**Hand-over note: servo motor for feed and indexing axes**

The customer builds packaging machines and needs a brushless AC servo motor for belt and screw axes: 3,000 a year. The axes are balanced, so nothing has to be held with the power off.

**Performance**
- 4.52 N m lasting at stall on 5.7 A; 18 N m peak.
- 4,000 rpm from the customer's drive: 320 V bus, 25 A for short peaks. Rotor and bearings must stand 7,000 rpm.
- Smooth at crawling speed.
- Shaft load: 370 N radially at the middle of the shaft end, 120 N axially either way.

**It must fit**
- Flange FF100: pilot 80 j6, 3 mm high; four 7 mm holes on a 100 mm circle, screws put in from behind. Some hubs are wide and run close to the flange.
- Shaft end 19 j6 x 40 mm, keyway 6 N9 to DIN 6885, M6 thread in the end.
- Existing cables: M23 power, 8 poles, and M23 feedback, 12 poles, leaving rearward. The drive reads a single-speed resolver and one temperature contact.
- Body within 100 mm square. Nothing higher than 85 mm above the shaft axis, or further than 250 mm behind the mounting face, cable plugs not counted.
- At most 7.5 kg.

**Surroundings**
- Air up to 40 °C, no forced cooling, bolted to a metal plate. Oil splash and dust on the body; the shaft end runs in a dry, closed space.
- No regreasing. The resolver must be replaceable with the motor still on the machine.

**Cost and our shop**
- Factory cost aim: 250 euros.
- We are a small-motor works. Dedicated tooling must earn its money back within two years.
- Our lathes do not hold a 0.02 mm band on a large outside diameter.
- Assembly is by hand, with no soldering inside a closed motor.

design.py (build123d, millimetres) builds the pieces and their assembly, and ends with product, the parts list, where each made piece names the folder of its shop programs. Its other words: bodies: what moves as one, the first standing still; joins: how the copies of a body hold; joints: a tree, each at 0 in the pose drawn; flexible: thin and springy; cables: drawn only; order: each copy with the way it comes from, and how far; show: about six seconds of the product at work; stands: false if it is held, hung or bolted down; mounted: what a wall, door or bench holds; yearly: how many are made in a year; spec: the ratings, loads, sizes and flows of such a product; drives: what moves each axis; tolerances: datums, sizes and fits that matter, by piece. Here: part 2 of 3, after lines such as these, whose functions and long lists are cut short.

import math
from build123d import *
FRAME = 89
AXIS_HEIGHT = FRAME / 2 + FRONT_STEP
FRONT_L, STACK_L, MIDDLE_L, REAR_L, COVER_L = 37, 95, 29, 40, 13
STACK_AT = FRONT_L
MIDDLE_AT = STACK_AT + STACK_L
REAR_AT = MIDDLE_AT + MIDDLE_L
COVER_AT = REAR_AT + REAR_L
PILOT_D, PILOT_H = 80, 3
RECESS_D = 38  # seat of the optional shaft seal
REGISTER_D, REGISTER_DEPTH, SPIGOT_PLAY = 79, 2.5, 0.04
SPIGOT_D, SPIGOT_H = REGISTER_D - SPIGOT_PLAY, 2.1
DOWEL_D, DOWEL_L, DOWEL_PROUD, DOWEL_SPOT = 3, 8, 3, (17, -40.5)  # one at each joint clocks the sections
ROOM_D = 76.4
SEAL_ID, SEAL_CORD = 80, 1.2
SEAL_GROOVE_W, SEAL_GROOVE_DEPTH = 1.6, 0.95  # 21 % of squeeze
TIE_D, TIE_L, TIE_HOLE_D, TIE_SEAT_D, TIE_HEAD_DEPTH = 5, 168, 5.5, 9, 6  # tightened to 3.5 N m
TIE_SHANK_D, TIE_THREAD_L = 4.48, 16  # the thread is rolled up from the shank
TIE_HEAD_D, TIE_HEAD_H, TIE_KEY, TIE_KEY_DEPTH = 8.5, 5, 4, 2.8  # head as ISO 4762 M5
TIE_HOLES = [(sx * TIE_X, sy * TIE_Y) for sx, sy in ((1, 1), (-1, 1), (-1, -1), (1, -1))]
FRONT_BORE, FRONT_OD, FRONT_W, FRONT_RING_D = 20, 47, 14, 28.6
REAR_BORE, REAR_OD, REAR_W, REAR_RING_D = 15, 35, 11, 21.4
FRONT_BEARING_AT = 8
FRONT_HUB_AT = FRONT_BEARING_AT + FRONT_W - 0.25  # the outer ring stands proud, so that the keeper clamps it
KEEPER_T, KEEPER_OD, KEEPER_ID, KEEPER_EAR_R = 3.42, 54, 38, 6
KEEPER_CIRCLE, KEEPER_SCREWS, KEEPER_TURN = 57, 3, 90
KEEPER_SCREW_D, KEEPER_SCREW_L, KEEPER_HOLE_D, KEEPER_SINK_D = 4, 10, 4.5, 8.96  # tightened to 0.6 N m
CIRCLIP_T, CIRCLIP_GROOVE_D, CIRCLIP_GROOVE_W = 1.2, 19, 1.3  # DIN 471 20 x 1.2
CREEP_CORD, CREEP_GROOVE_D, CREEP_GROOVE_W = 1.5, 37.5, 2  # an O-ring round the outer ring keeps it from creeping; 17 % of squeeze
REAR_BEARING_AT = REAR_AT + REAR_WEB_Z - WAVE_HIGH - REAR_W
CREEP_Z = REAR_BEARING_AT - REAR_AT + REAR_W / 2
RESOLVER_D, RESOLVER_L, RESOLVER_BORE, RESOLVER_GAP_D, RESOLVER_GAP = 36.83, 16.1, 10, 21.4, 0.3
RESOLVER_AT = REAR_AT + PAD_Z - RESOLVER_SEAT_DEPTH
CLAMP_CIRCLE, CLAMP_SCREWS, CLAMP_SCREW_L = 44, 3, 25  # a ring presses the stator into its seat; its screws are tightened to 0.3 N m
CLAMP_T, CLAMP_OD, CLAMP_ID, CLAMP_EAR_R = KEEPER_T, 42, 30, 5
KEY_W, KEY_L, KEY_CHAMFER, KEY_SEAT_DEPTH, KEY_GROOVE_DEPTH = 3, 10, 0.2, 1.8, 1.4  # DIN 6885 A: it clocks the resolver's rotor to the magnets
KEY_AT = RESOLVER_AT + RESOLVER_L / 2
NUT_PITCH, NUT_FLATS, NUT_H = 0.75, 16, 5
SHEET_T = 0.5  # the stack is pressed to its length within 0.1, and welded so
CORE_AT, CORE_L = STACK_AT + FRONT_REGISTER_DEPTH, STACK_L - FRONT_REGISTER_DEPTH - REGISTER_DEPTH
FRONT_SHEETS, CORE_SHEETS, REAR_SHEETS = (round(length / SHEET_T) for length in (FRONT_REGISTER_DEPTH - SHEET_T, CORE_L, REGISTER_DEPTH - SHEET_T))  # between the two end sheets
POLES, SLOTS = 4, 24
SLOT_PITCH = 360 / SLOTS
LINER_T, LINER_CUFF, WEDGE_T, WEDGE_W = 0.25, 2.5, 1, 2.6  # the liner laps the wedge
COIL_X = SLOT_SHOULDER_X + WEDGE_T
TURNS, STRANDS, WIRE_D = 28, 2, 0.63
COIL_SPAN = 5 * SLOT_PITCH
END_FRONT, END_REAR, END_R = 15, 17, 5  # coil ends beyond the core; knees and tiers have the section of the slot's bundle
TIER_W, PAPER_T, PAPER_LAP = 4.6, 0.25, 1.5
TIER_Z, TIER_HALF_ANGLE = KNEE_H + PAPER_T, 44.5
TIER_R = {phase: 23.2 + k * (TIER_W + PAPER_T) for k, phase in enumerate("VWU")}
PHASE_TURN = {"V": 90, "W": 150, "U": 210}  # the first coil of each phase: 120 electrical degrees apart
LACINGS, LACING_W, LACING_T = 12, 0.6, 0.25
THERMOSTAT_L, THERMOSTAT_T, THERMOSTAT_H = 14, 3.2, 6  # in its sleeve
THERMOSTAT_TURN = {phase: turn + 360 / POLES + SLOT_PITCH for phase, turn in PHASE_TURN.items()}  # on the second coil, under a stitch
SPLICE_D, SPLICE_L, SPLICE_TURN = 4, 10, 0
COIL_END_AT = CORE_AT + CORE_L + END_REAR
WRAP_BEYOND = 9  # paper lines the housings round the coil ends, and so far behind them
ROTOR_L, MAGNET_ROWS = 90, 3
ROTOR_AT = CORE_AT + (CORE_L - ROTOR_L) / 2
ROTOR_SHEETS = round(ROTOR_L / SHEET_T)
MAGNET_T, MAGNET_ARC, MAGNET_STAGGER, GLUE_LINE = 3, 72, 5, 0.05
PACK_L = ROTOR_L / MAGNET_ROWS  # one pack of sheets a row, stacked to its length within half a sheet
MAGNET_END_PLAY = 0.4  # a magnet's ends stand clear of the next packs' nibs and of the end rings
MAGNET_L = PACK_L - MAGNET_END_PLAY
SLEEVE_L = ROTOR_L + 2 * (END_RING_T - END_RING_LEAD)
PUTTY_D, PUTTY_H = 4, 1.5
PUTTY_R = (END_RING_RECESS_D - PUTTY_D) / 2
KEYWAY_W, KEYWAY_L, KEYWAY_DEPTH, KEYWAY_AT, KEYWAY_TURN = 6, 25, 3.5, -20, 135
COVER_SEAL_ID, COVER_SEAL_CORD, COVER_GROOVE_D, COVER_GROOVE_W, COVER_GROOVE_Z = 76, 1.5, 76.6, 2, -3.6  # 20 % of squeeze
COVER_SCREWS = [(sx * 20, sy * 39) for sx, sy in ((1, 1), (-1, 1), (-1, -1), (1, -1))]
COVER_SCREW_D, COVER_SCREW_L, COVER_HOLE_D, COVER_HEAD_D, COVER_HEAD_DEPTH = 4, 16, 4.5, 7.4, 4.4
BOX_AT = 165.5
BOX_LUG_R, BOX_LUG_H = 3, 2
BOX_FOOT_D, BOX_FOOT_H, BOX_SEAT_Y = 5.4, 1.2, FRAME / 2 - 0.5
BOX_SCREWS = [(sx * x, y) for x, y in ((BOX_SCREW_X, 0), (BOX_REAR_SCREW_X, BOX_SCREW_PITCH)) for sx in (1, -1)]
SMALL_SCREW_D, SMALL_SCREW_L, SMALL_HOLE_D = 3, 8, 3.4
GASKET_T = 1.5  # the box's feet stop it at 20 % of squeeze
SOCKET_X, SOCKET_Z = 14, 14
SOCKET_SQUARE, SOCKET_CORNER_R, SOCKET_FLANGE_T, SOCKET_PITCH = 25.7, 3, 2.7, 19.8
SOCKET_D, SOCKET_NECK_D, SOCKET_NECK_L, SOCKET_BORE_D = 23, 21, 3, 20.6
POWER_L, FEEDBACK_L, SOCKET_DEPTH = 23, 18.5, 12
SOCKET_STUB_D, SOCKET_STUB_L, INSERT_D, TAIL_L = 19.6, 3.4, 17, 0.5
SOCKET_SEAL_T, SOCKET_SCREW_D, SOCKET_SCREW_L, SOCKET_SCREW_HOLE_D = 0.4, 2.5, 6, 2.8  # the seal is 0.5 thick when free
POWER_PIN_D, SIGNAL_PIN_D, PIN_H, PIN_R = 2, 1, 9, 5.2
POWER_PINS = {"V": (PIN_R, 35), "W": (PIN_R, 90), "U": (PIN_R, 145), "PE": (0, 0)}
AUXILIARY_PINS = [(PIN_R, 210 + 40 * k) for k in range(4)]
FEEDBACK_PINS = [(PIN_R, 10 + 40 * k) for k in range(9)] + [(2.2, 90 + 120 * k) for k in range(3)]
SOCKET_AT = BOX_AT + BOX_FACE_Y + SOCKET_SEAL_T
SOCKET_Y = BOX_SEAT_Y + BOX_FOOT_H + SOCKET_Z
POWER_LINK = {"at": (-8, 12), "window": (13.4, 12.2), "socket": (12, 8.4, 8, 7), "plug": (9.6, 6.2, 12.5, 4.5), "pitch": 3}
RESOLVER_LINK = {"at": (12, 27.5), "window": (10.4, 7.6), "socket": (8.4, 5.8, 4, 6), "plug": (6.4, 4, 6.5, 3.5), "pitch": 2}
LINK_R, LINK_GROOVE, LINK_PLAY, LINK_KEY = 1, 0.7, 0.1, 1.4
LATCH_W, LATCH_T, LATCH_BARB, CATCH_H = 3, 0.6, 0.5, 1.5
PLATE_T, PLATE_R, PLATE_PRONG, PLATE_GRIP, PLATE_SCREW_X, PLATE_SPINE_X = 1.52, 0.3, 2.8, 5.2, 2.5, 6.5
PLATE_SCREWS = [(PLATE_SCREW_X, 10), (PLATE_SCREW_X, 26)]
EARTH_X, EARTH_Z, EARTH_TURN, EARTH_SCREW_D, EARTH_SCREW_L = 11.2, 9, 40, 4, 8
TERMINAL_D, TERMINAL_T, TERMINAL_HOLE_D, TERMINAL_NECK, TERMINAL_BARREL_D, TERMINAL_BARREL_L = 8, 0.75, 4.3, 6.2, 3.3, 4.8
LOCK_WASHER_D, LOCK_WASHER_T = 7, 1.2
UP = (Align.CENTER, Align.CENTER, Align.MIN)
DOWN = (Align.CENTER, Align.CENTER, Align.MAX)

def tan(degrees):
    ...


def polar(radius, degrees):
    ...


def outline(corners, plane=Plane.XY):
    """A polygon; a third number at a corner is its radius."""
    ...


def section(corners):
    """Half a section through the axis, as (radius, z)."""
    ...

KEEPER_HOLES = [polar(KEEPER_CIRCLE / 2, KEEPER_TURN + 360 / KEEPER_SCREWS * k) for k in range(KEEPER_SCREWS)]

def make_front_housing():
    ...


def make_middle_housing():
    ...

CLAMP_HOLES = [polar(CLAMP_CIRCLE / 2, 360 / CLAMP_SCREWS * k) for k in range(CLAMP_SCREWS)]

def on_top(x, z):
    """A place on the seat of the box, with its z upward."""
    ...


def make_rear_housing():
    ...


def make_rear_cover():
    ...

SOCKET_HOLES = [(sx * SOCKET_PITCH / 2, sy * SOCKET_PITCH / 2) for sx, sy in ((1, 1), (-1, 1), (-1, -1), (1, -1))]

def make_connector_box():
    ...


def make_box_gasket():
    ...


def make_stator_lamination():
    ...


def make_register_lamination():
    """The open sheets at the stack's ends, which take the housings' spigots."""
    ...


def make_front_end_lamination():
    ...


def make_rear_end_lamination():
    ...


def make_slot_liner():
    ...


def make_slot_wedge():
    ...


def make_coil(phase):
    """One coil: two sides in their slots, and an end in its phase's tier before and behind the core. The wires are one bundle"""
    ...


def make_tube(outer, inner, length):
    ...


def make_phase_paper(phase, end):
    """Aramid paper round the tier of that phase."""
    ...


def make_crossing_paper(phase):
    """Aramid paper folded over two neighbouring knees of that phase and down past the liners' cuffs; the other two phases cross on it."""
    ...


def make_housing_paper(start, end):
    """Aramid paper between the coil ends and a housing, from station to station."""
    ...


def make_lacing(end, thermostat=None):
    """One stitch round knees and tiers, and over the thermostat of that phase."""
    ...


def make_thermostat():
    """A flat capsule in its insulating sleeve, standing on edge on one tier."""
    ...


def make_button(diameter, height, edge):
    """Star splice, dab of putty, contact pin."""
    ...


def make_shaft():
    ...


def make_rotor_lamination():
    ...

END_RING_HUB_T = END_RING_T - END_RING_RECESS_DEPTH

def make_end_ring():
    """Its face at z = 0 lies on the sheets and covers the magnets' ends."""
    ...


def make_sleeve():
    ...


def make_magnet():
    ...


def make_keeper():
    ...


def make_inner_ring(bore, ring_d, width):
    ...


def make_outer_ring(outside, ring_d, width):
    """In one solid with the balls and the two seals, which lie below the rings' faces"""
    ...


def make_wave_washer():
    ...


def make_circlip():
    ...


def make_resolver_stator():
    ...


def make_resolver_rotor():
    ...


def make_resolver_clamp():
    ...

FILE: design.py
def make_key():
    with BuildPart() as key:
        with BuildSketch():
            SlotOverall(KEY_L, KEY_W)
        extrude(amount=KEY_W)
        chamfer(key.faces().sort_by(Axis.Z)[0].edges() + key.faces().sort_by(Axis.Z)[-1].edges(), KEY_CHAMFER)
    return key.part


# ---------------------------------------------------------------- receptacles; origin on the flange's seat
def make_socket_plate(thickness):
    """The flange, and the flat seal under it."""
    with BuildPart() as plate:
        with BuildSketch():
            RectangleRounded(SOCKET_SQUARE, SOCKET_SQUARE, SOCKET_CORNER_R)
            Circle(SOCKET_STUB_D / 2, mode=Mode.SUBTRACT)
            with Locations(*SOCKET_HOLES):
                Circle(SOCKET_SCREW_HOLE_D / 2, mode=Mode.SUBTRACT)
        extrude(amount=thickness)
    return plate.part


def make_socket_shell(length, grooves):
    outer, neck, stub, bore, floor = SOCKET_D / 2, SOCKET_NECK_D / 2, SOCKET_STUB_D / 2, SOCKET_BORE_D / 2, length - SOCKET_DEPTH - 1
    step = SOCKET_FLANGE_T + SOCKET_NECK_L
    with BuildPart() as shell:
        revolve(section([(INSERT_D / 2, -SOCKET_STUB_L), (stub, -SOCKET_STUB_L), (stub, SOCKET_FLANGE_T), (neck, SOCKET_FLANGE_T), (neck, step), (outer, step + 1),
                         (outer, length - 0.6), (outer - 0.6, length), (bore, length), (bore, floor), (INSERT_D / 2, floor)]), Axis.Z)
        for z in grooves:
            with Locations((0, 0, z)):
                add(make_tube(SOCKET_D + 1, SOCKET_D - 1, 1), mode=Mode.SUBTRACT)
    return shell.part


def make_socket_insert(length, pins, skirt):
    """The insulator with its coding key; pins are (diameter, (radius, angle))."""
    face = length - SOCKET_DEPTH
    with BuildPart() as insert:
        with Locations((0, 0, face)):
            Cylinder(INSERT_D / 2, face + SOCKET_STUB_L, align=DOWN)
            Cylinder(SOCKET_BORE_D / 2, 1, align=DOWN)
            add(make_tube(SOCKET_BORE_D, SOCKET_BORE_D - 3, skirt))
            with Locations((0, SOCKET_BORE_D / 2 - 1.8)):
                Box(2, 1.6, skirt, align=UP)
        for diameter, place in pins:
            with Locations(polar(*place)):
                Cylinder(diameter / 2, 3 * length, mode=Mode.SUBTRACT)
    return insert.part


def make_contact(diameter, length):
    return make_button(diameter, SOCKET_STUB_L + TAIL_L + length - SOCKET_DEPTH + PIN_H, 0.4 * diameter)


# ---------------------------------------------------------------- leads' fittings, seals and screws
def plug_corners(link, play=0):
    """A plug's section; one corner is cut off as its key."""
    x, y = (side / 2 + play for side in link["plug"][:2])
    return [(-x, -y), (x - LINK_KEY, -y), (x, LINK_KEY - y), (x, y), (-x, y)]


def make_lead_socket(link):
    """Origin on the seat of the box. Its waist slides into the plate; the contacts are left out"""
    across, along, below, above = link["socket"]
    with BuildPart() as socket:
        for inset, start, end in ((0, -below, 0), (LINK_GROOVE, 0, PLATE_T + LINK_PLAY), (0, PLATE_T + LINK_PLAY, above)):
            with BuildSketch(Plane.XY.offset(start)):
                RectangleRounded(across - 2 * inset, along - 2 * inset, LINK_R)
            extrude(amount=end - start)
        extrude(outline(plug_corners(link, LINK_PLAY / 2), Plane.XY.offset(above)), -link["plug"][3], mode=Mode.SUBTRACT)
        ramp = [(along / 2, above - CATCH_H), (along / 2 + LATCH_BARB + LINK_PLAY, above - CATCH_H), (along / 2, above)]  # the latch's catch
        extrude(outline(ramp, Plane.YZ), LATCH_W / 2, both=True)
    return socket.part


def make_lead_plug(link):
    """Origin as its socket's; a latch hooks under the catch."""
    (_, along, _, above), (_, thick, length, depth) = link["socket"], link["plug"]
    top, hook, inner = above - depth + length, above - CATCH_H, along / 2 + LATCH_BARB + LINK_PLAY
    latch = [(thick / 2, top), (thick / 2, top - 1), (inner, top - 1), (inner, hook), (inner - LATCH_BARB, hook), (inner, hook - CATCH_H), (inner + LATCH_T, hook - CATCH_H), (inner + LATCH_T, top)]
    with BuildPart() as plug:
        extrude(outline(plug_corners(link), Plane.XY.offset(above - depth)), length)
        extrude(outline(latch, Plane.YZ), LATCH_W / 2, both=True)
    return plug.part


def notch(link):
    """Left, right, front and rear of a socket's notch in the plate, as x and z on the rear housing."""
    (x, z), (across, along, _, _) = link["at"], link["socket"]
    half = across / 2 - LINK_GROOVE + LINK_PLAY
    return x - half, x + half, z - along / 2 + LINK_GROOVE - LINK_PLAY, z - along / 2 + PLATE_GRIP


def make_link_plate():
    """It lies on the seat of the box with its y toward the front, and slides back onto both sockets."""
    (left, right, front, rear), (left2, right2, front2, rear2) = notch(POWER_LINK), notch(RESOLVER_LINK)
    corners = [(left - PLATE_PRONG, front - PLATE_PRONG), (PLATE_SPINE_X, front - PLATE_PRONG), (PLATE_SPINE_X, front2 - PLATE_PRONG), (right2 + PLATE_PRONG, front2 - PLATE_PRONG),
               (right2 + PLATE_PRONG, rear2), (right2, rear2), (right2, front2), (left2, front2), (left2, rear2), (right + LINK_GROOVE, rear2), (right + LINK_GROOVE, rear),
               (right, rear), (right, front), (left, front), (left, rear), (left - PLATE_PRONG, rear)]
    with BuildPart() as plate:
        extrude(outline([(x, -z, PLATE_R) for x, z in corners]), PLATE_T)
        with Locations(*[(x, -z) for x, z in PLATE_SCREWS]):
            Hole(SMALL_HOLE_D / 2)
    return plate.part


def make_earth_terminal():
    with BuildPart() as terminal:
        with BuildSketch():
            Circle(TERMINAL_D / 2)
            Rectangle(TERMINAL_NECK + 0.6, 0.85 * TERMINAL_BARREL_D, align=(Align.MIN, Align.CENTER))
            Circle(TERMINAL_HOLE_D / 2, mode=Mode.SUBTRACT)
        extrude(amount=TERMINAL_T)
        with BuildSketch(Plane.YZ.offset(TERMINAL_NECK)):
            with Locations((0, TERMINAL_BARREL_D / 2 + 0.05)):
                Circle(TERMINAL_BARREL_D / 2)
                Circle(TERMINAL_BARREL_D / 2 - TERMINAL_T, mode=Mode.SUBTRACT)
        extrude(amount=TERMINAL_BARREL_L)
    return terminal.part


def make_lock_washer():
    with BuildPart() as washer:
        add(make_tube(LOCK_WASHER_D, LOCK_WASHER_D - 2 * LOCK_WASHER_T, LOCK_WASHER_T))
        with Locations(Location((LOCK_WASHER_D / 2, 0, LOCK_WASHER_T / 2), (30, 0, 0))):
            Box(LOCK_WASHER_D / 2, 0.25, 4 * LOCK_WASHER_T, mode=Mode.SUBTRACT)
    return washer.part


def make_dowel():
    """ISO 2338"""
    with BuildPart() as dowel:
        Cylinder(DOWEL_D / 2, DOWEL_L, align=UP)
        chamfer(dowel.edges().filter_by(GeomType.CIRCLE), 0.1 * DOWEL_D)
    return dowel.part


def make_o_ring(bore, cord):
    with BuildPart() as ring:
        Torus((bore + cord) / 2, cord / 2)
    return ring.part


def tie_blank_contour():
    """The tie screw before its thread is rolled, from the tip to the top of its head."""
    shank, head = TIE_SHANK_D / 2, TIE_HEAD_D / 2
    return [(0, -TIE_L), (shank - 0.3, -TIE_L), (shank, 0.5 - TIE_L), (shank, -0.25), (shank + 0.25, 0), (head - 0.3, 0), (head, 0.3),
            (head, TIE_HEAD_H - 0.5), (head - 0.5, TIE_HEAD_H), (0, TIE_HEAD_H)]


def make_tie_screw():
    with BuildPart() as screw:
        revolve(section(tie_blank_contour()), Axis.Z)
        with Locations((0, 0, -TIE_L)):
            Cylinder(TIE_D / 2, TIE_THREAD_L, align=UP)
        with BuildSketch(Plane.XY.offset(TIE_HEAD_H)):
            RegularPolygon(TIE_KEY / 2, 6, major_radius=False)
        extrude(amount=-TIE_KEY_DEPTH, mode=Mode.SUBTRACT)
    return screw.part


def make_cap_screw(diameter, length):
    """ISO 4762, M3 to M6"""
    head, key = 1.5 * diameter + 1, max(diameter - 1, 2.5)
    with BuildPart() as screw:
        Cylinder(head / 2, diameter, align=UP)
        Cylinder(diameter / 2, length, align=DOWN)
        chamfer(screw.edges().group_by(Axis.Z)[-1] + screw.edges().group_by(Axis.Z)[0], 0.1 * diameter)
        with BuildSketch(Plane.XY.offset(diameter)):
            RegularPolygon(key / 2, 6, major_radius=False)
        extrude(amount=-0.55 * diameter, mode=Mode.SUBTRACT)
    return screw.part


def make_button_screw(diameter, length):
    """ISO 7380"""
    head, height, key = {2.5: (4.7, 1.4, 1.5), 3: (5.7, 1.65, 2)}[diameter]
    with BuildPart() as screw:
        Cylinder(head / 2, height, align=UP)
        fillet(screw.edges().group_by(Axis.Z)[-1], 0.85 * height)
        Cylinder(diameter / 2, length, align=DOWN)
        chamfer(screw.edges().group_by(Axis.Z)[0], 0.35)
        with BuildSketch(Plane.XY.offset(height)):
            RegularPolygon(key / 2, 6, major_radius=False)
        extrude(amount=-1.1, mode=Mode.SUBTRACT)
    return screw.part


def make_keeper_screw():
    """ISO 10642 M4"""
    radius, head = KEEPER_SCREW_D / 2, KEEPER_SINK_D / 2
    with BuildPart() as screw:
        revolve(section([(0, 0), (head, 0), (radius, radius - head), (radius, 0.4 - KEEPER_SCREW_L), (radius - 0.4, -KEEPER_SCREW_L), (0, -KEEPER_SCREW_L)]), Axis.Z)
        with BuildSketch():
            RegularPolygon(1.25, 6, major_radius=False)
        extrude(amount=-1.8, mode=Mode.SUBTRACT)
    return screw.part


def make_resolver_nut():
    """ISO 4035 M10 x 0.75"""
    with BuildPart() as nut:
        with BuildSketch():
            RegularPolygon(NUT_FLATS / 2, 6, major_radius=False)
        extrude(amount=NUT_H)
        revolve(section([(RESOLVER_BORE / 2, 0), (NUT_FLATS / 2, 0), (NUT_FLATS / 2 + 2, 1.5), (NUT_FLATS / 2 + 2, NUT_H - 1.5), (NUT_FLATS / 2, NUT_H), (RESOLVER_BORE / 2, NUT_H)]), Axis.Z, mode=Mode.INTERSECT)
    return nut.part


# ---------------------------------------------------------------- places
MOTOR = Plane((0, 0, AXIS_HEIGHT), x_dir=(-1, 0, 0), z_dir=(0, 1, 0))


def at(station, turn=0, x=0, y=0):
    """A place on or beside the motor's axis."""
    return MOTOR.location * Location((x, y, station), (0, 0, turn))


def under_box(x, z, height=0):
    return at(REAR_AT) * on_top(x, z) * Pos(0, 0, height)


def at_socket(side, z=0, place=(0, 0)):
    x, y = polar(*place)
    return at(SOCKET_AT + z, 0, side * SOCKET_X + x, SOCKET_Y + y)


POWER, FEEDBACK = -1, 1
BOX_PLACE = Pos(0, BOX_AT, AXIS_HEIGHT + BOX_SEAT_Y + BOX_FOOT_H)
SLOT_TURNS = [SLOT_PITCH * (k + 0.5) for k in range(SLOTS)]
POLE_TURNS = [360 / POLES * k for k in range(POLES)]
ROW_TURNS = [MAGNET_STAGGER * (row - (MAGNET_ROWS - 1) / 2) for row in range(MAGNET_ROWS)]
GAP_TURN = {phase: turn - 180 / POLES for phase, turn in PHASE_TURN.items()}  # between a phase's last coil and its first
LACING_TURNS = [SLOT_PITCH + 360 / LACINGS * k for k in range(LACINGS)]
REAR_LACING_TURNS = [turn for turn in LACING_TURNS if turn not in THERMOSTAT_TURN.values()]
FLIP = Rot(180, 0, 0)
TAIL_Z = -SOCKET_STUB_L - TAIL_L
RESOLVER_TURN = 60
CLAMP_AT = RESOLVER_AT + RESOLVER_L
KEEPER_AT = FRONT_BEARING_AT + FRONT_W
SPLICE_PLACE = at(COIL_END_AT + SPLICE_D / 2, SPLICE_TURN) * Location((TIER_R["W"] + TIER_W / 2, SPLICE_L / 2, 0), (90, 0, 0))
ROTOR_ENDS = [at(ROTOR_AT, KEYWAY_TURN) * FLIP, at(ROTOR_AT + ROTOR_L, KEYWAY_TURN + 180)]


def on_core(end, turn):
    """A place on the front (0) or rear (1) face of the core, with its z outward."""
    return at(CORE_AT + CORE_L, turn) if end else at(CORE_AT, turn) * FLIP


if __name__ == "__main__":
    stator_sheet, register_sheet, rotor_sheet = make_stator_lamination(), make_register_lamination(), make_rotor_lamination()
    liner, wedge, magnet = make_slot_liner(), make_slot_wedge(), make_magnet()
    coil_u, coil_v, coil_w = make_coil("U"), make_coil("V"), make_coil("W")
    front_lacing, rear_lacing, putty = make_lacing(END_FRONT), make_lacing(END_REAR), make_button(PUTTY_D, PUTTY_H, 1)
    crossing_u, crossing_v, crossing_w = make_crossing_paper("U"), make_crossing_paper("V"), make_crossing_paper("W")
    thermostat, end_ring, dowel = make_thermostat(), make_end_ring(), make_dowel()
    joint_seal, clamp_screw = make_o_ring(SEAL_ID, SEAL_CORD), make_cap_screw(SMALL_SCREW_D, CLAMP_SCREW_L)
    tie_screw, cover_screw, keeper_screw = make_tie_screw(), make_cap_screw(COVER_SCREW_D, COVER_SCREW_L), make_keeper_screw()
    button_screw, socket_screw = make_button_screw(SMALL_SCREW_D, SMALL_SCREW_L), make_button_screw(SOCKET_SCREW_D, SOCKET_SCREW_L)
    socket_flange, socket_seal = make_socket_plate(SOCKET_FLANGE_T), make_socket_plate(SOCKET_SEAL_T)
    power_pin, auxiliary_pin, feedback_pin = make_contact(POWER_PIN_D, POWER_L), make_contact(SIGNAL_PIN_D, POWER_L), make_contact(SIGNAL_PIN_D, FEEDBACK_L)
    power_pins = [(POWER_PIN_D, p) for p in POWER_PINS.values()] + [(SIGNAL_PIN_D, p) for p in AUXILIARY_PINS]
    assembly = Compound(children=[
        at(0) * make_front_housing(),  # Front housing-1
        at(STACK_AT) * make_front_end_lamination(),  # Front end lamination-1
        *[at(z + SHEET_T * k) * register_sheet for z, sheets in ((STACK_AT + SHEET_T, FRONT_SHEETS), (CORE_AT + CORE_L, REAR_SHEETS)) for k in range(sheets)],  # Register lamination
        at(MIDDLE_AT - SHEET_T) * make_rear_end_lamination(),  # Rear end lamination-1
        *[at(CORE_AT + SHEET_T * k) * stator_sheet for k in range(CORE_SHEETS)],  # Stator lamination
        at(MIDDLE_AT) * make_middle_housing(),  # Intermediate housing-1
        at(REAR_AT) * make_rear_housing(),  # Rear housing-1
        at(COVER_AT) * make_rear_cover(),  # Rear cover-1
        BOX_PLACE * make_connector_box(),  # Connector box-1
        BOX_PLACE * Pos(0, 0, -(BOX_FOOT_H + GASKET_T) / 2) * make_box_gasket(),  # Box gasket-1
        *[at(CORE_AT - LINER_CUFF, turn) * liner for turn in SLOT_TURNS],  # Slot liner
        *[at(CORE_AT - LINER_CUFF, turn) * Location((COIL_X, 0, 0), (0, -90, 0)) * wedge for turn in SLOT_TURNS],  # Slot wedge
        *[at(CORE_AT, PHASE_TURN["U"] + turn) * coil_u for turn in POLE_TURNS],  # Stator coil U
        *[at(CORE_AT, PHASE_TURN["V"] + turn) * coil_v for turn in POLE_TURNS],  # Stator coil V
        *[at(CORE_AT, PHASE_TURN["W"] + turn) * coil_w for turn in POLE_TURNS],  # Stator coil W
        at(CORE_AT - END_FRONT) * make_phase_paper("V", END_FRONT),  # Front inner phase paper-1
        at(CORE_AT - END_FRONT) * make_phase_paper("W", END_FRONT),  # Front outer phase paper-1
        at(CORE_AT + CORE_L + TIER_Z) * make_phase_paper("V", END_REAR),  # Rear inner phase paper-1
        at(CORE_AT + CORE_L + TIER_Z) * make_phase_paper("W", END_REAR),  # Rear outer phase paper-1
        *[on_core(end, GAP_TURN["U"] + turn) * crossing_u for end in (0, 1) for turn in POLE_TURNS],  # Crossing paper U
        *[on_core(end, GAP_TURN["V"] + turn) * crossing_v for end in (0, 1) for turn in POLE_TURNS],  # Crossing paper V
        *[on_core(end, GAP_TURN["W"] + turn) * crossing_w for end in (0, 1) for turn in POLE_TURNS],  # Crossing paper W
        at(FRONT_HUB_AT) * make_housing_paper(FRONT_HUB_AT, CORE_AT - SHEET_T),  # Front housing paper-1
        at(MIDDLE_AT - SPIGOT_H) * make_housing_paper(MIDDLE_AT - SPIGOT_H, COIL_END_AT + WRAP_BEYOND),  # Rear housing paper-1
        at(KEEPER_AT + KEEPER_T) * make_tube(ROOM_D - 2 * PAPER_T, KEEPER_ID, PAPER_T),  # Keeper paper-1
        *[on_core(0, turn) * front_lacing for turn in LACING_TURNS],  # Front lacing
        *[on_core(1, turn) * rear_lacing for turn in REAR_LACING_TURNS],  # Rear lacing
        on_core(1, THERMOSTAT_TURN["U"]) * make_lacing(END_REAR, "U"),  # Thermostat lacing U-1
        on_core(1, THERMOSTAT_TURN["V"]) * make_lacing(END_REAR, "V"),  # Thermostat lacing V-1
        on_core(1, THERMOSTAT_TURN["W"]) * make_lacing(END_REAR, "W"),  # Thermostat lacing W-1
        *[at(COIL_END_AT, turn) * Pos(TIER_R[phase] + TIER_W / 2, 0) * thermostat for phase, turn in THERMOSTAT_TURN.items()],  # Thermostat
        SPLICE_PLACE * make_button(SPLICE_D, SPLICE_L, 1.5),  # Star splice-1
        at(0, KEYWAY_TURN) * make_shaft(),  # Shaft-1
        *[at(ROTOR_AT + SHEET_T * k, ROW_TURNS[k * MAGNET_ROWS // ROTOR_SHEETS]) * rotor_sheet for k in range(ROTOR_SHEETS)],  # Rotor lamination
        *[at(ROTOR_AT + PACK_L * row + MAGNET_END_PLAY / 2, turn + stagger) * magnet for row, stagger in enumerate(ROW_TURNS) for turn in POLE_TURNS],  # Rotor magnet
        *[place * end_ring for place in ROTOR_ENDS],  # Rotor end ring
        at(ROTOR_AT + (ROTOR_L - SLEEVE_L) / 2) * make_sleeve(),  # Rotor sleeve-1
        *[place * Pos(PUTTY_R, 0, END_RING_HUB_T) * putty for place in ROTOR_ENDS],  # Balancing putty
        at(FRONT_BEARING_AT) * make_inner_ring(FRONT_BORE, FRONT_RING_D, FRONT_W),  # Front bearing inner ring-1
        at(FRONT_BEARING_AT) * make_outer_ring(FRONT_OD, FRONT_RING_D, FRONT_W),  # Front bearing outer ring-1
        at(REAR_BEARING_AT) * make_inner_ring(REAR_BORE, REAR_RING_D, REAR_W),  # Rear bearing inner ring-1
        at(REAR_BEARING_AT) * make_outer_ring(REAR_OD, REAR_RING_D, REAR_W),  # Rear bearing outer ring-1
        at(FRONT_BEARING_AT - CIRCLIP_T) * make_circlip(),  # Shaft circlip-1
        at(REAR_BEARING_AT + REAR_W) * make_wave_washer(),  # Wave spring washer-1
        at(REAR_AT + CREEP_Z) * make_o_ring(REAR_OD, CREEP_CORD),  # Bearing O-ring-1
        at(KEEPER_AT) * make_keeper(),  # Bearing keeper-1
        *[at(KEEPER_AT + KEEPER_T, 0, x, y) * keeper_screw for x, y in KEEPER_HOLES],  # Keeper screw, thread lock
        at(KEY_AT, KEYWAY_TURN) * Location((RESOLVER_BORE / 2 - KEY_SEAT_DEPTH, 0, 0), (0, 90, 0)) * make_key(),  # Resolver key-1
        at(RESOLVER_AT, KEYWAY_TURN) * make_resolver_rotor(),  # Resolver rotor-1
        at(RESOLVER_AT, RESOLVER_TURN) * make_resolver_stator(),  # Resolver stator-1
        at(RESOLVER_AT + RESOLVER_L) * make_resolver_nut(),  # Resolver nut, thread lock-1
        at(CLAMP_AT) * make_resolver_clamp(),  # Resolver clamp-1
        *[at(CLAMP_AT + CLAMP_T, 0, x, y) * clamp_screw for x, y in CLAMP_HOLES],  # Clamp screw, thread lock
        *[at(z, 0, *DOWEL_SPOT) * dowel for z in (STACK_AT + DOWEL_PROUD - DOWEL_L, MIDDLE_AT - DOWEL_PROUD, REAR_AT - DOWEL_PROUD)],  # Dowel
        *[at(z) * joint_seal for z in (STACK_AT - SEAL_GROOVE_DEPTH / 2, MIDDLE_AT + SEAL_GROOVE_DEPTH / 2, REAR_AT + SEAL_GROOVE_DEPTH / 2)],  # Joint O-ring
        at(COVER_AT + COVER_GROOVE_Z + COVER_GROOVE_W / 2) * make_o_ring(COVER_SEAL_ID, COVER_SEAL_CORD),  # Cover O-ring-1
        *[at(COVER_AT - TIE_HEAD_DEPTH, 0, x, y) * tie_screw for x, y in TIE_HOLES],  # Tie screw
        *[at(COVER_AT + COVER_L - COVER_HEAD_DEPTH, 0, x, y) * cover_screw for x, y in COVER_SCREWS],  # Cover screw, thread lock
        *[BOX_PLACE * Pos(x, y, BOX_LUG_H) * button_screw for x, y in BOX_SCREWS],  # Box screw, thread lock
        *[at_socket(side, -SOCKET_SEAL_T) * socket_seal for side in (POWER, FEEDBACK)],  # Receptacle seal
        *[at_socket(side, SOCKET_FLANGE_T) * Pos(x, y) * socket_screw for side in (POWER, FEEDBACK) for x, y in SOCKET_HOLES],  # Receptacle screw, thread lock
        at_socket(POWER) * socket_flange,  # Power receptacle flange-1
        at_socket(POWER) * make_socket_shell(POWER_L, (10, 14)),  # Power receptacle shell-1
        at_socket(POWER) * make_socket_insert(POWER_L, power_pins, SOCKET_DEPTH - 0.5),  # Power receptacle insert-1
        *[at_socket(POWER, TAIL_Z, place) * power_pin for place in POWER_PINS.values()],  # Power contact
        *[at_socket(POWER, TAIL_Z, place) * auxiliary_pin for place in AUXILIARY_PINS],  # Auxiliary contact
        at_socket(FEEDBACK) * socket_flange,  # Feedback receptacle flange-1
        at_socket(FEEDBACK) * make_socket_shell(FEEDBACK_L, ()),  # Feedback receptacle shell-1
        at_socket(FEEDBACK) * make_socket_insert(FEEDBACK_L, [(SIGNAL_PIN_D, p) for p in FEEDBACK_PINS], 2),  # Feedback receptacle insert-1
        *[at_socket(FEEDBACK, TAIL_Z, place) * feedback_pin for place in FEEDBACK_PINS],  # Feedback contact
        under_box(*POWER_LINK["at"]) * make_lead_socket(POWER_LINK),  # Winding socket-1
        under_box(*POWER_LINK["at"]) * make_lead_plug(POWER_LINK),  # Winding plug-1
        under_box(*RESOLVER_LINK["at"]) * make_lead_socket(RESOLVER_LINK),  # Resolver socket-1
        under_box(*RESOLVER_LINK["at"]) * make_lead_plug(RESOLVER_LINK),  # Resolver plug-1
        under_box(0, 0) * make_link_plate(),  # Socket plate-1
        *[under_box(x, z, PLATE_T) * button_screw for x, z in PLATE_SCREWS],  # Plate screw, thread lock
        under_box(EARTH_X, EARTH_Z) * Rot(0, 0, -EARTH_TURN) * make_earth_terminal(),  # Earth terminal-1
        under_box(EARTH_X, EARTH_Z, TERMINAL_T) * make_lock_washer(),  # Earth lock washer-1
        under_box(EARTH_X, EARTH_Z, TERMINAL_T + LOCK_WASHER_T) * make_cap_screw(EARTH_SCREW_D, EARTH_SCREW_L),  # Earth screw-1
    ])


# ---------------------------------------------------------------- product
def copies(name, count):
    return [f"{name}-{k + 1}" for k in range(count)]


def spot(x, y, station):
    return list(MOTOR.from_local_coords((x, y, station)))


def lead(diameter, colour, *points):
    """A lead through points (x, y, station, heading) about the motor's axis."""
    return {"d": diameter, "finish": colour, "through": [["frame", spot(x, y, z), [-dx, dz, dy]] for x, y, z, (dx, dy, dz) in points]}

def routed(diameter, colour, *corners):
    """A lead along straight runs between corners (x, y, station), each bent to a radius of three diameters."""
    corners = [Vector(corner) for corner in corners]
    headings = [(end - start).normalized() for start, end in zip(corners, corners[1:])]
    points = [(*corners[0], headings[0])]
    for corner, before, after in zip(corners[1:], headings, headings[1:]):
        setback = 3 * diameter * tan(before.get_angle(after) / 2)
        points += [(*(corner - before * setback), before), (*(corner + after * setback), after)]
    return lead(diameter, colour, *points, (*corners[-1], headings[-1]))


def tier_spot(phase, turn, height=0):
    return *polar(TIER_R[phase] + TIER_W / 2, turn), COIL_END_AT + height


def tangent(turn, rise=0):
    return *polar(1, turn + 90), rise


def in_box(x, y, height):
    """y from the front screws toward the rear, height above the seat of the box."""
    return x, BOX_SEAT_Y + height, BOX_AT + y


def contact_spot(side, place):
    x, y = polar(*place)
    return side * SOCKET_X + x, SOCKET_Y + y, SOCKET_AT + TAIL_Z


def link_spot(link, column, row, plug=False):
    """Where a lead enters a socket from below, or leaves its plug on top; column is -1, 0 or 1, row -1 (front) or 1."""
    (x, z), (_, _, below, above), (_, _, length, depth) = link["at"], link["socket"], link["plug"]
    return x + column * link["pitch"], BOX_SEAT_Y + (above - depth + length if plug else -below), REAR_AT + z + row * link["pitch"] / 2


def line_lead(phase, colour, column):
    """From the start of a phase's first coil, through the room round the rear bearing's hub, up to the winding socket."""
    start, (x, y, z), bend = tier_spot(phase, GAP_TURN[phase] + LEAD_TURN), link_spot(POWER_LINK, column, -1), 3 * POWER_LEAD_D
    return routed(POWER_LEAD_D, colour, start, (*start[:2], start[2] + bend), (x, y - bend, z - 2 * bend - 1), (x, y - bend, z), (x, y, z))


def power_pigtail(phase, colour, column):
    """From the winding plug once round the box, so that the box can lie beside its seat, and to its contact."""
    (x, y, z), tail = link_spot(POWER_LINK, column, -1, True), contact_spot(POWER, POWER_PINS[phase])
    level, back = BOX_SEAT_Y + LOOP_H - column * LOOP_PITCH, BOX_AT + LOOP_Y + column * LOOP_PITCH
    return routed(POWER_LEAD_D, colour, (x, y, z), (x, level, z), (LOOP_X, level, z), (LOOP_X, level, back), (*tail[:2], back), tail)


def thermostat_end(phase, way):
    """The lead's exit at one end of a thermostat, and its heading."""
    turn = THERMOSTAT_TURN[phase]
    (x, y, z), (dx, dy, _) = tier_spot(phase, turn, THERMOSTAT_H / 2), tangent(turn)
    return x + way * dx * THERMOSTAT_L / 2, y + way * dy * THERMOSTAT_L / 2, z, (dx, dy, 0)


def thermostat_link(first, second):
    return lead(THERMOSTAT_LEAD_D, "white plastic", thermostat_end(first, 1), thermostat_end(second, -1))


def thermostat_lead(phase, way, column, turns):
    """From an end of the row of thermostats over the outer tier at these angles, and up to the winding socket."""
    *start, heading = thermostat_end(phase, way)
    (x, y, z), bend = link_spot(POWER_LINK, column, 1), 3 * THERMOSTAT_LEAD_D
    level = y - 3 * POWER_LEAD_D - 2
    over = [tier_spot("U", turn, THERMOSTAT_H + 2 + k) for k, turn in enumerate(turns)]
    return routed(THERMOSTAT_LEAD_D, "white plastic", start, Vector(start) + Vector(heading) * way * bend, *over, (x + 2 * way * bend, level, REAR_AT + 4), (x, level, z), (x, y, z))


def thermostat_pigtail(column, pin):
    (x, y, z), tail = link_spot(POWER_LINK, column, 1, True), contact_spot(POWER, AUXILIARY_PINS[pin])
    level, turn_x = y + 3 * THERMOSTAT_LEAD_D + 1 - column, LOOP_X - 4 - 1.3 * column
    return routed(THERMOSTAT_LEAD_D, "white plastic", (x, y, z), (x, level, z), (turn_x, level, z), (turn_x, tail[1], z), (*tail[:2], BOX_AT + LOOP_Y + 3), tail)


def earth_lead():
    """From the ring terminal up in one of the box's side bays, across the box and to its contact."""
    barrel, bay = (polar(TERMINAL_NECK + TERMINAL_BARREL_L + run, EARTH_TURN) for run in (0, 3 * POWER_LEAD_D))
    y, low, level = REAR_AT + EARTH_Z - BOX_AT, TERMINAL_BARREL_D / 2, SOCKET_Y - BOX_SEAT_Y
    return routed(POWER_LEAD_D, "#5fae2e plastic", in_box(EARTH_X + barrel[0], y + barrel[1], low), in_box(EARTH_X + bay[0], y + bay[1], low),
                  in_box(EARTH_X + bay[0], y + bay[1], level), in_box(POWER * SOCKET_X, y + bay[1], level), contact_spot(POWER, POWER_PINS["PE"]))


def resolver_lead(colour, column, row):
    """From the resolver's outlet in a bow toward the rear, and up to its socket."""
    x, y, z = link_spot(RESOLVER_LINK, column, row)
    turn, station = RESOLVER_TURN - 3.5 * column, RESOLVER_AT + RESOLVER_L / 2 + 0.6 * row
    return routed(RESOLVER_LEAD_D, colour, (*polar(RESOLVER_D / 2 + 1, turn), station), (*polar(RESOLVER_D / 2 + 3, turn), station), (x, 25, z + 8), (x, 33, z), (x, y, z))


def resolver_pigtail(colour, column, row, pin):
    """From the resolver plug to the front of the box, up, and back to its contact."""
    (x, y, z), tail, bend = link_spot(RESOLVER_LINK, column, row, True), contact_spot(FEEDBACK, FEEDBACK_PINS[pin]), 3 * RESOLVER_LEAD_D
    low, high, front, aside = y + bend + 0.6 * (1 + row), BOX_SEAT_Y + 20 - 0.8 * row, BOX_AT + 3 + 0.6 * row, x + 2
    return routed(RESOLVER_LEAD_D, colour, (x, y, z), (x, low, z), (aside, low, front), (aside, high, front), (aside, high, BOX_AT + LOOP_Y - 1), (*tail[:2], tail[2] - 4), tail)


def coil_link(phase, turn):
    reach = math.degrees(3 / (TIER_R[phase] + TIER_W / 2))
    return lead(1, "copper", *[(*tier_spot(phase, turn + way * reach, -END_R), tangent(turn)) for way in (-1, 1)])


def star_lead(phase):
    """From the end of a phase's last coil back along its tier to the splice."""
    start, end = GAP_TURN[phase] - LEAD_TURN, SPLICE_TURN + 22
    mouth = MOTOR.to_local_coords(SPLICE_PLACE.position) + Vector(*polar((TIER_R[phase] - TIER_R["W"]) / TIER_W, SPLICE_TURN))
    steps = math.ceil((start - end) / 45)
    turns = [start + (end - start) * (k + 1) / steps for k in range(steps)] if start - end > LEAD_TURN else []
    return lead(1, "copper", (*tier_spot(phase, start), tangent(start + 180, 0.9)), *[(*tier_spot(phase, turn, 1), tangent(turn + 180)) for turn in turns], (*mouth, tangent(SPLICE_TURN + 180)))


def outward(turn):
    return list(MOTOR.from_local_coords(polar(1, turn)) - MOTOR.origin)


def put(names, way=None, travel=30, **more):
    step = {"put": [names] if isinstance(names, str) else names, **more}
    return {**step, "from": way, "travel": travel} if way else step


BEHIND, BEFORE, ABOVE = [0, 1, 0], [0, -1, 0], [0, 0, 1]
POWER_LEAD_D, THERMOSTAT_LEAD_D, RESOLVER_LEAD_D, LEAD_TURN = 1.9, 1.2, 0.8, 14
LOOP_X, LOOP_Y, LOOP_H, LOOP_PITCH = 8, 19.8, 23.1, 2.2
PHASE_LEADS = [("U", "black plastic", -1), ("W", "red plastic", 0), ("V", "blue plastic", 1)]  # colour, and column of the plug
RESOLVER_LEADS = [("red plastic", -1, -1, 3), ("black plastic", 0, -1, 2), ("yellow plastic", 1, -1, 1), ("blue plastic", -1, 1, 4), ("white plastic", 0, 1, 9), ("orange plastic", 1, 1, 11)]  # column, row, contact
BLACK = "#2f2e33 paint"
registers, cores = copies("Register lamination", FRONT_SHEETS + REAR_SHEETS), copies("Stator lamination", CORE_SHEETS)
stack = ["Front end lamination-1", *registers[:FRONT_SHEETS], *cores, *registers[FRONT_SHEETS:], "Rear end lamination-1"]
rotor_sheets, magnets = copies("Rotor lamination", ROTOR_SHEETS), copies("Rotor magnet", POLES * MAGNET_ROWS)
liners, wedges = copies("Slot liner", SLOTS), copies("Slot wedge", SLOTS)
coils = {phase: copies(f"Stator coil {phase}", POLES) for phase in "UWV"}
coil_in_slot = {round((PHASE_TURN[phase] + turn + way * COIL_SPAN / 2) % 360 / SLOT_PITCH - 0.5): name for phase in coils for name, turn in zip(coils[phase], POLE_TURNS) for way in (1, -1)}
crossings = {phase: copies(f"Crossing paper {phase}", 2 * POLES) for phase in coils}
lacings = dict(zip([*copies("Front lacing", LACINGS), *copies("Rear lacing", len(REAR_LACING_TURNS)), *(f"Thermostat lacing {phase}-1" for phase in THERMOSTAT_TURN)],
                   [*LACING_TURNS, *REAR_LACING_TURNS, *THERMOSTAT_TURN.values()]))
thermostats, end_rings = copies("Thermostat", len(THERMOSTAT_TURN)), copies("Rotor end ring", 2)
power_socket = ["Power receptacle flange-1", "Power receptacle shell-1", "Power receptacle insert-1", *copies("Power contact", 4), *copies("Auxiliary contact", 4)]
feedback_socket = ["Feedback receptacle flange-1", "Feedback receptacle shell-1", "Feedback receptacle insert-1", *copies("Feedback contact", 12)]
POWER_SOCKET, FEEDBACK_SOCKET = "M23 flange receptacle, 8 pins, 630 V 30 A", "M23 flange receptacle, 12 pins, 160 V 7 A"
RESOLVER = "frameless resolver size 15, single speed, 5 V 4 kHz, bore 10 with keyway"
WIRE = {"bought": f"enamelled copper winding wire {WIRE_D}, class H, {TURNS} turns of {STRANDS} wires", "material": "copper", "finish": "copper", "grams": 46}
PAPER = {"bought": "aramid paper strip 0.25", "material": "aramid paper", "finish": "#e8dfc0 plastic", "grams": 0.5}
HOUSING = {"material": "PA6 V0", "finish": "white plastic"}
LACING = {"bought": "glass lacing cord", "material": "glass cord", "finish": "white plastic", "grams": 0.02}
REGISTER_BANDS = {"general": "ISO 2768-mK", "features": [{"at": [REGISTER_D / 2, 0, SHEET_T / 2], "size": "H7"}, {"at": [*DOWEL_SPOT, SHEET_T / 2], "position": 0.08}]}


product = {
    "name": "Brushless AC servo motor, 89 mm frame",
    "yearly": 3000,
    "pieces": {
        "Front housing": {"folder": "front_housing", "material": "aluminium A356", "finish": BLACK},  # its mounting face, pilot and dish stay bare
        "Intermediate housing": {"folder": "intermediate_housing", "material": "aluminium 6061-T6", "finish": BLACK},
        "Rear housing": {"folder": "rear_housing", "material": "aluminium 6061-T6", "finish": BLACK},
        "Rear cover": {"folder": "rear_cover", "material": "aluminium A380", "finish": "#ffe92e paint"},
        "Connector box": {"folder": "connector_box", "material": "aluminium A380", "finish": BLACK},
        "Box gasket": {"folder": "box_gasket", "material": "rubber FKM", "finish": "black rubber"},
        "Stator lamination": {"folder": "stator_lamination", "material": "electrical steel M400-50A", "finish": BLACK},  # only the welded stack's outside is painted
        "Register lamination": {"folder": "register_lamination", "material": "electrical steel M400-50A", "finish": BLACK},
        "Front end lamination": {"folder": "front_end_lamination", "material": "electrical steel M400-50A", "finish": BLACK},
        "Rear end lamination": {"folder": "rear_end_lamination", "material": "electrical steel M400-50A", "finish": BLACK},
        "Rotor lamination": {"folder": "rotor_lamination", "material": "electrical steel M400-50A", "finish": "steel"},
        "Slot liner": {"bought": f"slot liner, aramid-polyester laminate {LINER_T}, 155 C, {CORE_L + 2 * LINER_CUFF:g} long", "material": "aramid-polyester laminate", "finish": "#e8dfc0 plastic", "grams": 0.64},
        "Slot wedge": {"bought": f"slot wedge, glass-epoxy strip {WEDGE_W} x {WEDGE_T}, 155 C, {CORE_L + 2 * LINER_CUFF:g} long", "material": "glass-epoxy", "finish": "#b9b47a plastic", "grams": 0.46},
        "Shaft": {"folder": "shaft", "material": "steel C45", "finish": "bright steel"},
        "Bearing keeper": {"folder": "bearing_keeper", "material": "structural steel S355", "finish": "zinc steel"},
        "Resolver clamp": {"folder": "resolver_clamp", "material": "structural steel S355", "finish": "zinc steel"},
        "Socket plate": {"folder": "socket_plate", "material": "structural steel S355", "finish": "zinc steel"},
        "Rotor end ring": {"folder": "rotor_end_ring", "material": "aluminium 6061-T6", "finish": "aluminium"},
        "Tie screw": {"folder": "tie_screw", "material": "bolt steel 23MnB4", "finish": "zinc steel"},
        "Stator coil U": WIRE, "Stator coil V": WIRE, "Stator coil W": WIRE,
        "Front inner phase paper": PAPER, "Front outer phase paper": PAPER, "Rear inner phase paper": PAPER, "Rear outer phase paper": PAPER,
        "Crossing paper U": {**PAPER, "grams": 0.08}, "Crossing paper V": {**PAPER, "grams": 0.08}, "Crossing paper W": {**PAPER, "grams": 0.08},
        "Front housing paper": {**PAPER, "grams": 1}, "Rear housing paper": {**PAPER, "grams": 1.5}, "Keeper paper": {**PAPER, "grams": 0.8},
        "Front lacing": LACING, "Rear lacing": LACING, "Thermostat lacing U": LACING, "Thermostat lacing V": LACING, "Thermostat lacing W": LACING,
        "Thermostat": {"bought": "bimetal winding thermostat, 145 C, opens when hot, 250 V 2.5 A, in a double aramid-polyester sleeve, 3.75 kV", "material": "steel", "finish": "#d9d2b8 plastic", "grams": 1},
        "Star splice": {"bought": "closed-end crimp splice in a glass sleeve, 1.5-2.5 mm2", "material": "copper", "finish": "#d9d2b8 plastic", "grams": 0.8},
        "Rotor magnet": {"bought": f"NdFeB arc magnet N38UH, R18.15 x 3 x 72 deg x {MAGNET_L:g}, nickel plated", "material": "neodymium", "finish": "nickel", "grams": 16.5},
        "Rotor sleeve": {"bought": "filament-wound glass-epoxy tube 43 x 0.3", "material": "glass-epoxy", "finish": "#b9b47a plastic", "grams": 7},
        "Balancing putty": {"bought": "epoxy balancing putty", "material": "epoxy", "finish": "#3b6fb0 plastic", "grams": 0.04},
        "Front bearing inner ring": {"bought": "BEARING 6204"}, "Front bearing outer ring": {"bought": "BEARING 6204"},
        "Rear bearing inner ring": {"bought": "BEARING 6202"}, "Rear bearing outer ring": {"bought": "BEARING 6202"},
        "Shaft circlip": {"bought": "shaft circlip DIN 471 20 x 1.2, groove 19 x 1.3", "material": "spring steel", "finish": "blackened spring steel", "grams": 1.308, "flexible": True},
        "Wave spring washer": {"bought": "wave spring washer for bearing 6202, 34.6 x 28 x 0.4, 3.8 free, 90 N at 2", "material": "spring steel", "finish": "bright steel", "grams": 1, "flexible": True},
        "Resolver stator": {"bought": RESOLVER, "material": "steel", "finish": "stainless steel", "grams": 62},
        "Resolver rotor": {"bought": RESOLVER, "material": "steel", "finish": "steel", "grams": 28},
        "Resolver nut, thread lock": {"bought": "ISO4035 M10x0.75"},
        "Keeper screw, thread lock": {"bought": "ISO10642 M4x10"},
        "Clamp screw, thread lock": {"bought": "ISO4762 M3x25"},
        "Plate screw, thread lock": {"bought": "ISO7380 M3x8"},
        "Dowel": {"bought": "ISO2338 3x8"},
        "Resolver key": {"bought": "parallel key DIN6885 A 3 x 3 x 10, steel C45", "material": "steel C45", "finish": "bright steel", "grams": 0.66},
        "Bearing O-ring": {"bought": "ORING 35x1.5", "material": "rubber FKM"},
        "Box screw, thread lock": {"bought": "ISO7380 M3x8", "finish": BLACK},
        "Receptacle screw, thread lock": {"bought": "ISO7380 M2.5x6", "finish": BLACK},
        "Cover screw, thread lock": {"bought": "ISO4762 M4x16"},
        "Earth screw": {"bought": "ISO4762 M4x8"},
        "Joint O-ring": {"bought": "ORING 80x1.2", "material": "rubber FKM"},
        "Cover O-ring": {"bought": "ORING 76x1.5", "material": "rubber FKM"},
        "Receptacle seal": {"bought": "flat seal for an M23 flange receptacle", "material": "rubber FKM", "finish": "black rubber", "grams": 0.3},
        "Power receptacle flange": {"bought": POWER_SOCKET, "material": "zinc", "finish": BLACK, "grams": 8},
        "Power receptacle shell": {"bought": POWER_SOCKET, "material": "brass", "finish": "nickel", "grams": 28},
        "Power receptacle insert": {"bought": POWER_SOCKET, "material": "PBT-GF30 V0", "finish": "black plastic", "grams": 5},
        "Power contact": {"bought": POWER_SOCKET, "material": "brass", "finish": "gold", "grams": 0.7},
        "Auxiliary contact": {"bought": POWER_SOCKET, "material": "brass", "finish": "gold", "grams": 0.2},
        "Feedback receptacle flange": {"bought": FEEDBACK_SOCKET, "material": "zinc", "finish": BLACK, "grams": 8},
        "Feedback receptacle shell": {"bought": FEEDBACK_SOCKET, "material": "brass", "finish": "nickel", "grams": 19},
        "Feedback receptacle insert": {"bought": FEEDBACK_SOCKET, "material": "PBT-GF30 V0", "finish": "white plastic", "grams": 3},
        "Feedback contact": {"bought": FEEDBACK_SOCKET, "material": "brass", "finish": "gold", "grams": 0.15},
        "Winding socket": {"bought": "keyed crimp socket, 6 poles, pitch 3, 600 V, 13 A, 25 A for 5 s, 125 C", **HOUSING, "grams": 2.5},
        "Winding plug": {"bought": "keyed crimp plug with latch, 6 poles, pitch 3, 600 V, 13 A, 25 A for 5 s, 125 C", **HOUSING, "grams": 1.5},
        "Resolver socket": {"bought": "keyed crimp socket, 6 poles, pitch 2, 125 V, 2 A, 125 C", **HOUSING, "grams": 0.7},
        "Resolver plug": {"bought": "keyed crimp plug with latch, 6 poles, pitch 2, 125 V, 2 A, 125 C", **HOUSING, "grams": 0.3},
        "Earth terminal": {"bought": "bare crimp ring terminal M4, 0.5-1.5 mm2", "material": "copper, tinned", "finish": "tin", "grams": 0.56},
        "Earth lock washer": {"bought": "spring lock washer M4, DIN 7980, square section, 4.1 x 7 x 1.2", "material": "zinc steel", "finish": "zinc steel", "grams": 0.188},
    },
    "bodies": {
        "frame": ["Front housing-1"],
        "rotor": ["Shaft-1", *rotor_sheets, *magnets, *end_rings, "Rotor sleeve-1", *copies("Balancing putty", 2), "Front bearing inner ring-1", "Rear bearing inner ring-1",
                  "Shaft circlip-1", "Resolver key-1", "Resolver rotor-1", "Resolver nut, thread lock-1"],
    },
    "joins": [
        *[[a, b, "weld"] for a, b in zip(stack, stack[1:])],  # two TIG seams along the grooves; their beads are left out
        *[[name, cores[len(cores) // 2], "glue"] for name in liners],  # the impregnating resin bonds liners, wedges, papers and coils all along; one partner each is named
        *[[name, coil_in_slot[k], "glue"] for names in (liners, wedges) for k, name in enumerate(names)],
        *[[f"{end} {layer} phase paper-1", "Stator coil W-1", "glue"] for end in ("Front", "Rear") for layer in ("inner", "outer")],
        *[[name, coils[phase][k % POLES], "glue"] for phase in coils for k, name in enumerate(crossings[phase])],
        *[[name, coils["U"][round((turn - PHASE_TURN["U"]) / 360 * POLES) % POLES], "tie"] for name, turn in lacings.items()],
        ["Front housing paper-1", "Front housing-1", "glue"], ["Rear housing paper-1", "Intermediate housing-1", "glue"], ["Keeper paper-1", "Bearing keeper-1", "glue"],
        *[[name, coils[phase][1], "glue"] for name, phase in zip(thermostats, THERMOSTAT_TURN)], ["Star splice-1", "Stator coil W-3", "glue"],
        *[[name, "Shaft-1", "press"] for name in rotor_sheets + end_rings],
        *[[name, rotor_sheets[round((k // POLES + 0.5) * PACK_L / SHEET_T)], "glue"] for k, name in enumerate(magnets)],  # each is glued to all the sheets under it
        *[["Rotor sleeve-1", name, "glue"] for name in magnets],
        *[[name, ring, "glue"] for name, ring in zip(copies("Balancing putty", 2), end_rings)],
        ["Front bearing inner ring-1", "Shaft-1", "press"], ["Rear bearing inner ring-1", "Shaft-1", "press"],
        ["Shaft circlip-1", "Shaft-1", "snap"],
        ["Dowel-1", "Front housing-1", "press"], ["Dowel-2", "Intermediate housing-1", "press"], ["Dowel-3", "Rear housing-1", "press"],
        ["Winding plug-1", "Winding socket-1", "snap"], ["Resolver plug-1", "Resolver socket-1", "snap"],
    ],
    "joints": [{"name": "shaft", "type": "hinge", "on": "frame", "moves": "rotor", "at": spot(0, 0, FRONT_BEARING_AT + FRONT_W / 2), "axis": [0, 1, 0]}],
    # All twelve coils act on all twelve magnets, whose poles alternate; one of each is named
    # The speed is the rated 4,000 rpm, which a 320 V bus gives; rotor and bearings bear 7,000
    "drives": [{"joint": "shaft", "by": ["Stator coil V-1", "Rotor magnet-5"], "rated": 4.52, "peak": 18, "speed": 24000, "brake": False}],
    # Supply, all from the drive outside, which also holds the fuses and the stop circuit:
    #   U, V, W  three phases from a 320 V bus, 5.7 A lasting, 22 A for the peak torque: power contacts 3, 1 and 2, 1 mm2, through the winding plug to the coils
    #   PE       power contact 4, 1 mm2, to the earth screw on the rear housing
    #   24 V     10 mA through three thermostats in series, one on each phase: auxiliary contacts 2 and 3, through the winding plug; 1 and 4 stay free for a brake
    #   5 V      4 kHz resolver excitation, and its sine and cosine: six feedback contacts, 28 AWG, through the resolver plug
    # Each phase is one open chain: line lead, coils 1, 2, 3 and 4 joined by three links, star lead. Nothing links coil 4 to coil 1.
    # Seen from the bore, coils 1 and 3 of every phase are wound clockwise and coils 2 and 4 anticlockwise, so that they make N, S, N, S and their voltages add.
    # Each lead is drawn from the top of its coil
    "cables": [
        *[line_lead(*phase) for phase in PHASE_LEADS],
        *[coil_link(phase, GAP_TURN[phase] + turn) for phase in coils for turn in POLE_TURNS[1:]],
        *[star_lead(phase) for phase in coils],
        thermostat_lead("V", -1, -1, (150,)), thermostat_link("V", "W"), thermostat_link("W", "U"), thermostat_lead("U", 1, 1, (350, 20, 50)),
        *[resolver_lead(*wire[:3]) for wire in RESOLVER_LEADS],
        *[power_pigtail(*phase) for phase in PHASE_LEADS], thermostat_pigtail(-1, 2), thermostat_pigtail(1, 1), earth_lead(),
        *[resolver_pigtail(*wire) for wire in RESOLVER_LEADS],
    ],
    "order": [
        {"group": "stator", "steps": [
            put(stack[0]), *[put(name, BEHIND, 5) for name in stack[1:]],  # welded on a mandrel; the end rims are then broken, and the registers ground true to the bore within 0.03
            put(liners, BEHIND, 100), put(wedges, BEHIND, 120),  # each wedge follows its coil in on the inserting tool, before the ends are formed
            *[put(name, (BEFORE, BEHIND)[k // POLES], 10) for names in crossings.values() for k, name in enumerate(names)],  # each is tucked in as its phase is inserted
            *[put(names, in_place="wound") for names in coils.values()],
            put(["Front inner phase paper-1", "Front outer phase paper-1"], BEFORE, 15), put(["Rear inner phase paper-1", "Rear outer phase paper-1"], BEHIND, 20),
            put(thermostats, BEHIND, 10), put("Star splice-1", BEHIND, 10), put(list(lacings), in_place="tied"),  # then it is impregnated and cured
        ]},
        {"group": "rotor", "steps": [
            put("Shaft-1"), put(end_rings[0], BEHIND, 175),
            *[put(name, BEHIND, 170) for name in rotor_sheets],  # the sheets are pressed on in three packs, each clocked from the keyway
            *[put(name, outward(POLE_TURNS[k % POLES] + ROW_TURNS[k // POLES]), 10) for k, name in enumerate(magnets)],  # each is laid between two nibs
            put(end_rings[1], BEHIND, 80), put("Rotor sleeve-1", BEHIND, 175), put("Balancing putty-1", BEFORE, 85), put("Balancing putty-2", BEHIND, 80),
            put(["Rear bearing inner ring-1", "Rear bearing outer ring-1"], BEHIND, 45), put("Resolver key-1", outward(KEYWAY_TURN), 10),
        ]},
        {"group": "box", "steps": [  # each receptacle is wired to its pigtail and tested on the bench; plug and leads go in through its hole ahead of it
            put("Connector box-1"), put(copies("Receptacle seal", 2), BEHIND, 10), put(power_socket, BEHIND, 15), put(feedback_socket, BEHIND, 15),
            put(copies("Receptacle screw, thread lock", 8), BEHIND, 35),
        ]},
        put("Front housing-1"), put("Dowel-1", BEHIND, 10), put(["Front bearing inner ring-1", "Front bearing outer ring-1"], BEHIND, 35),
        put("Bearing keeper-1", BEHIND, 25), put(copies("Keeper screw, thread lock", KEEPER_SCREWS), BEHIND, 30),
        put("Front housing paper-1", BEHIND, 25), put("Keeper paper-1", BEHIND, 25), put("Joint O-ring-1", BEHIND, 10),
        put("@rotor", BEHIND, 85), put("Shaft circlip-1", BEFORE, 55),  # a sleeve through the seal's recess backs the inner ring while the shaft is pressed in
        put("@stator", BEHIND, 185),  # the press holds the shaft between centres, and the stator slides on four guide rods screwed into the tie holes
        {"group": "middle", "steps": [put("Intermediate housing-1"), put("Dowel-2", BEFORE, 10), put("Rear housing paper-1", BEFORE, 30), put("Joint O-ring-2", BEFORE, 10)]},
        put("@middle", BEHIND, 80),
        {"group": "rear", "steps": [put("Rear housing-1"), put("Dowel-3", BEFORE, 10), put("Joint O-ring-3", BEFORE, 10), put("Wave spring washer-1", BEFORE, 25), put("Bearing O-ring-1", BEFORE, 20)]},
        put("@rear", BEHIND, 50), put(copies("Tie screw", 4), BEHIND, 185),
        put(["Resolver rotor-1", "Resolver stator-1"], BEHIND, 30), put("Resolver nut, thread lock-1", BEHIND, 15),
        put("Resolver clamp-1", BEHIND, 15), put(copies("Clamp screw, thread lock", CLAMP_SCREWS), BEHIND, 30),  # the resolver's stator is trimmed to electrical zero before they are tightened
        put(["Winding socket-1", "Resolver socket-1"], ABOVE, 15),  # each lies on its leads under its window and is turned up into it
        put("Socket plate-1", path=[[0, -PLATE_GRIP - LINK_PLAY, 0], [0, 0, 15]]), put(copies("Plate screw, thread lock", 2), ABOVE, 15),
        put("Box gasket-1", ABOVE, 15), put("Earth terminal-1", ABOVE, 10), put("Earth lock washer-1", ABOVE, 10), put("Earth screw-1", ABOVE, 15),
        put(["Winding plug-1", "Resolver plug-1"], ABOVE, 15),  # the box is held beside its seat meanwhile
        put("@box", ABOVE, 25), put(copies("Box screw, thread lock", 4), ABOVE, 45),
        {"group": "cover", "steps": [put("Rear cover-1"), put("Cover O-ring-1", BEFORE, 10)]},
        put("@cover", BEHIND, 35), put(copies("Cover screw, thread lock", 4), BEHIND, 35),
    ],
    "show": [{"move": {"shaft": 90}, "seconds": 0.8}, {"move": {"shaft": 270}, "seconds": 1}, {"move": {"shaft": 990}, "seconds": 2.2, "steady": True}, {"move": {"shaft": 0}, "seconds": 2}],
    # Spigots, registers and seats keep the rotor within 0.2 of the bore's middle, and the resolver within 0.05; the faces keep both its halves within 0.35 of each other
    "tolerances": {
        "Front housing": {"general": "ISO 2768-mK", "datums": [[FRAME / 2 - 1.5, 0, FRONT_L], [SPIGOT_D / 2, 0, FRONT_L + 1]],
                          "features": [{"at": [SPIGOT_D / 2, 0, FRONT_L + 1], "size": "h7", "ra": 1.6},
                                       {"at": [PILOT_D / 2, 0, -PILOT_H / 2], "size": [-0.007, 0.012], "position": 0.04, "ra": 1.6},  # j6
                                       {"at": [FRONT_OD / 2, 0, FRONT_BEARING_AT + FRONT_W / 2], "size": "H6", "position": 0.02, "ra": 0.8},
                                       {"at": [(FRONT_OD + RECESS_D) / 4, 0, FRONT_BEARING_AT], "place": 0.05},
                                       {"at": [FRONT_OD / 2 + 2, 0, FRONT_HUB_AT], "place": 0.05},
                                       {"at": [*DOWEL_SPOT, FRONT_L - 2], "size": "H7", "position": 0.08}]},
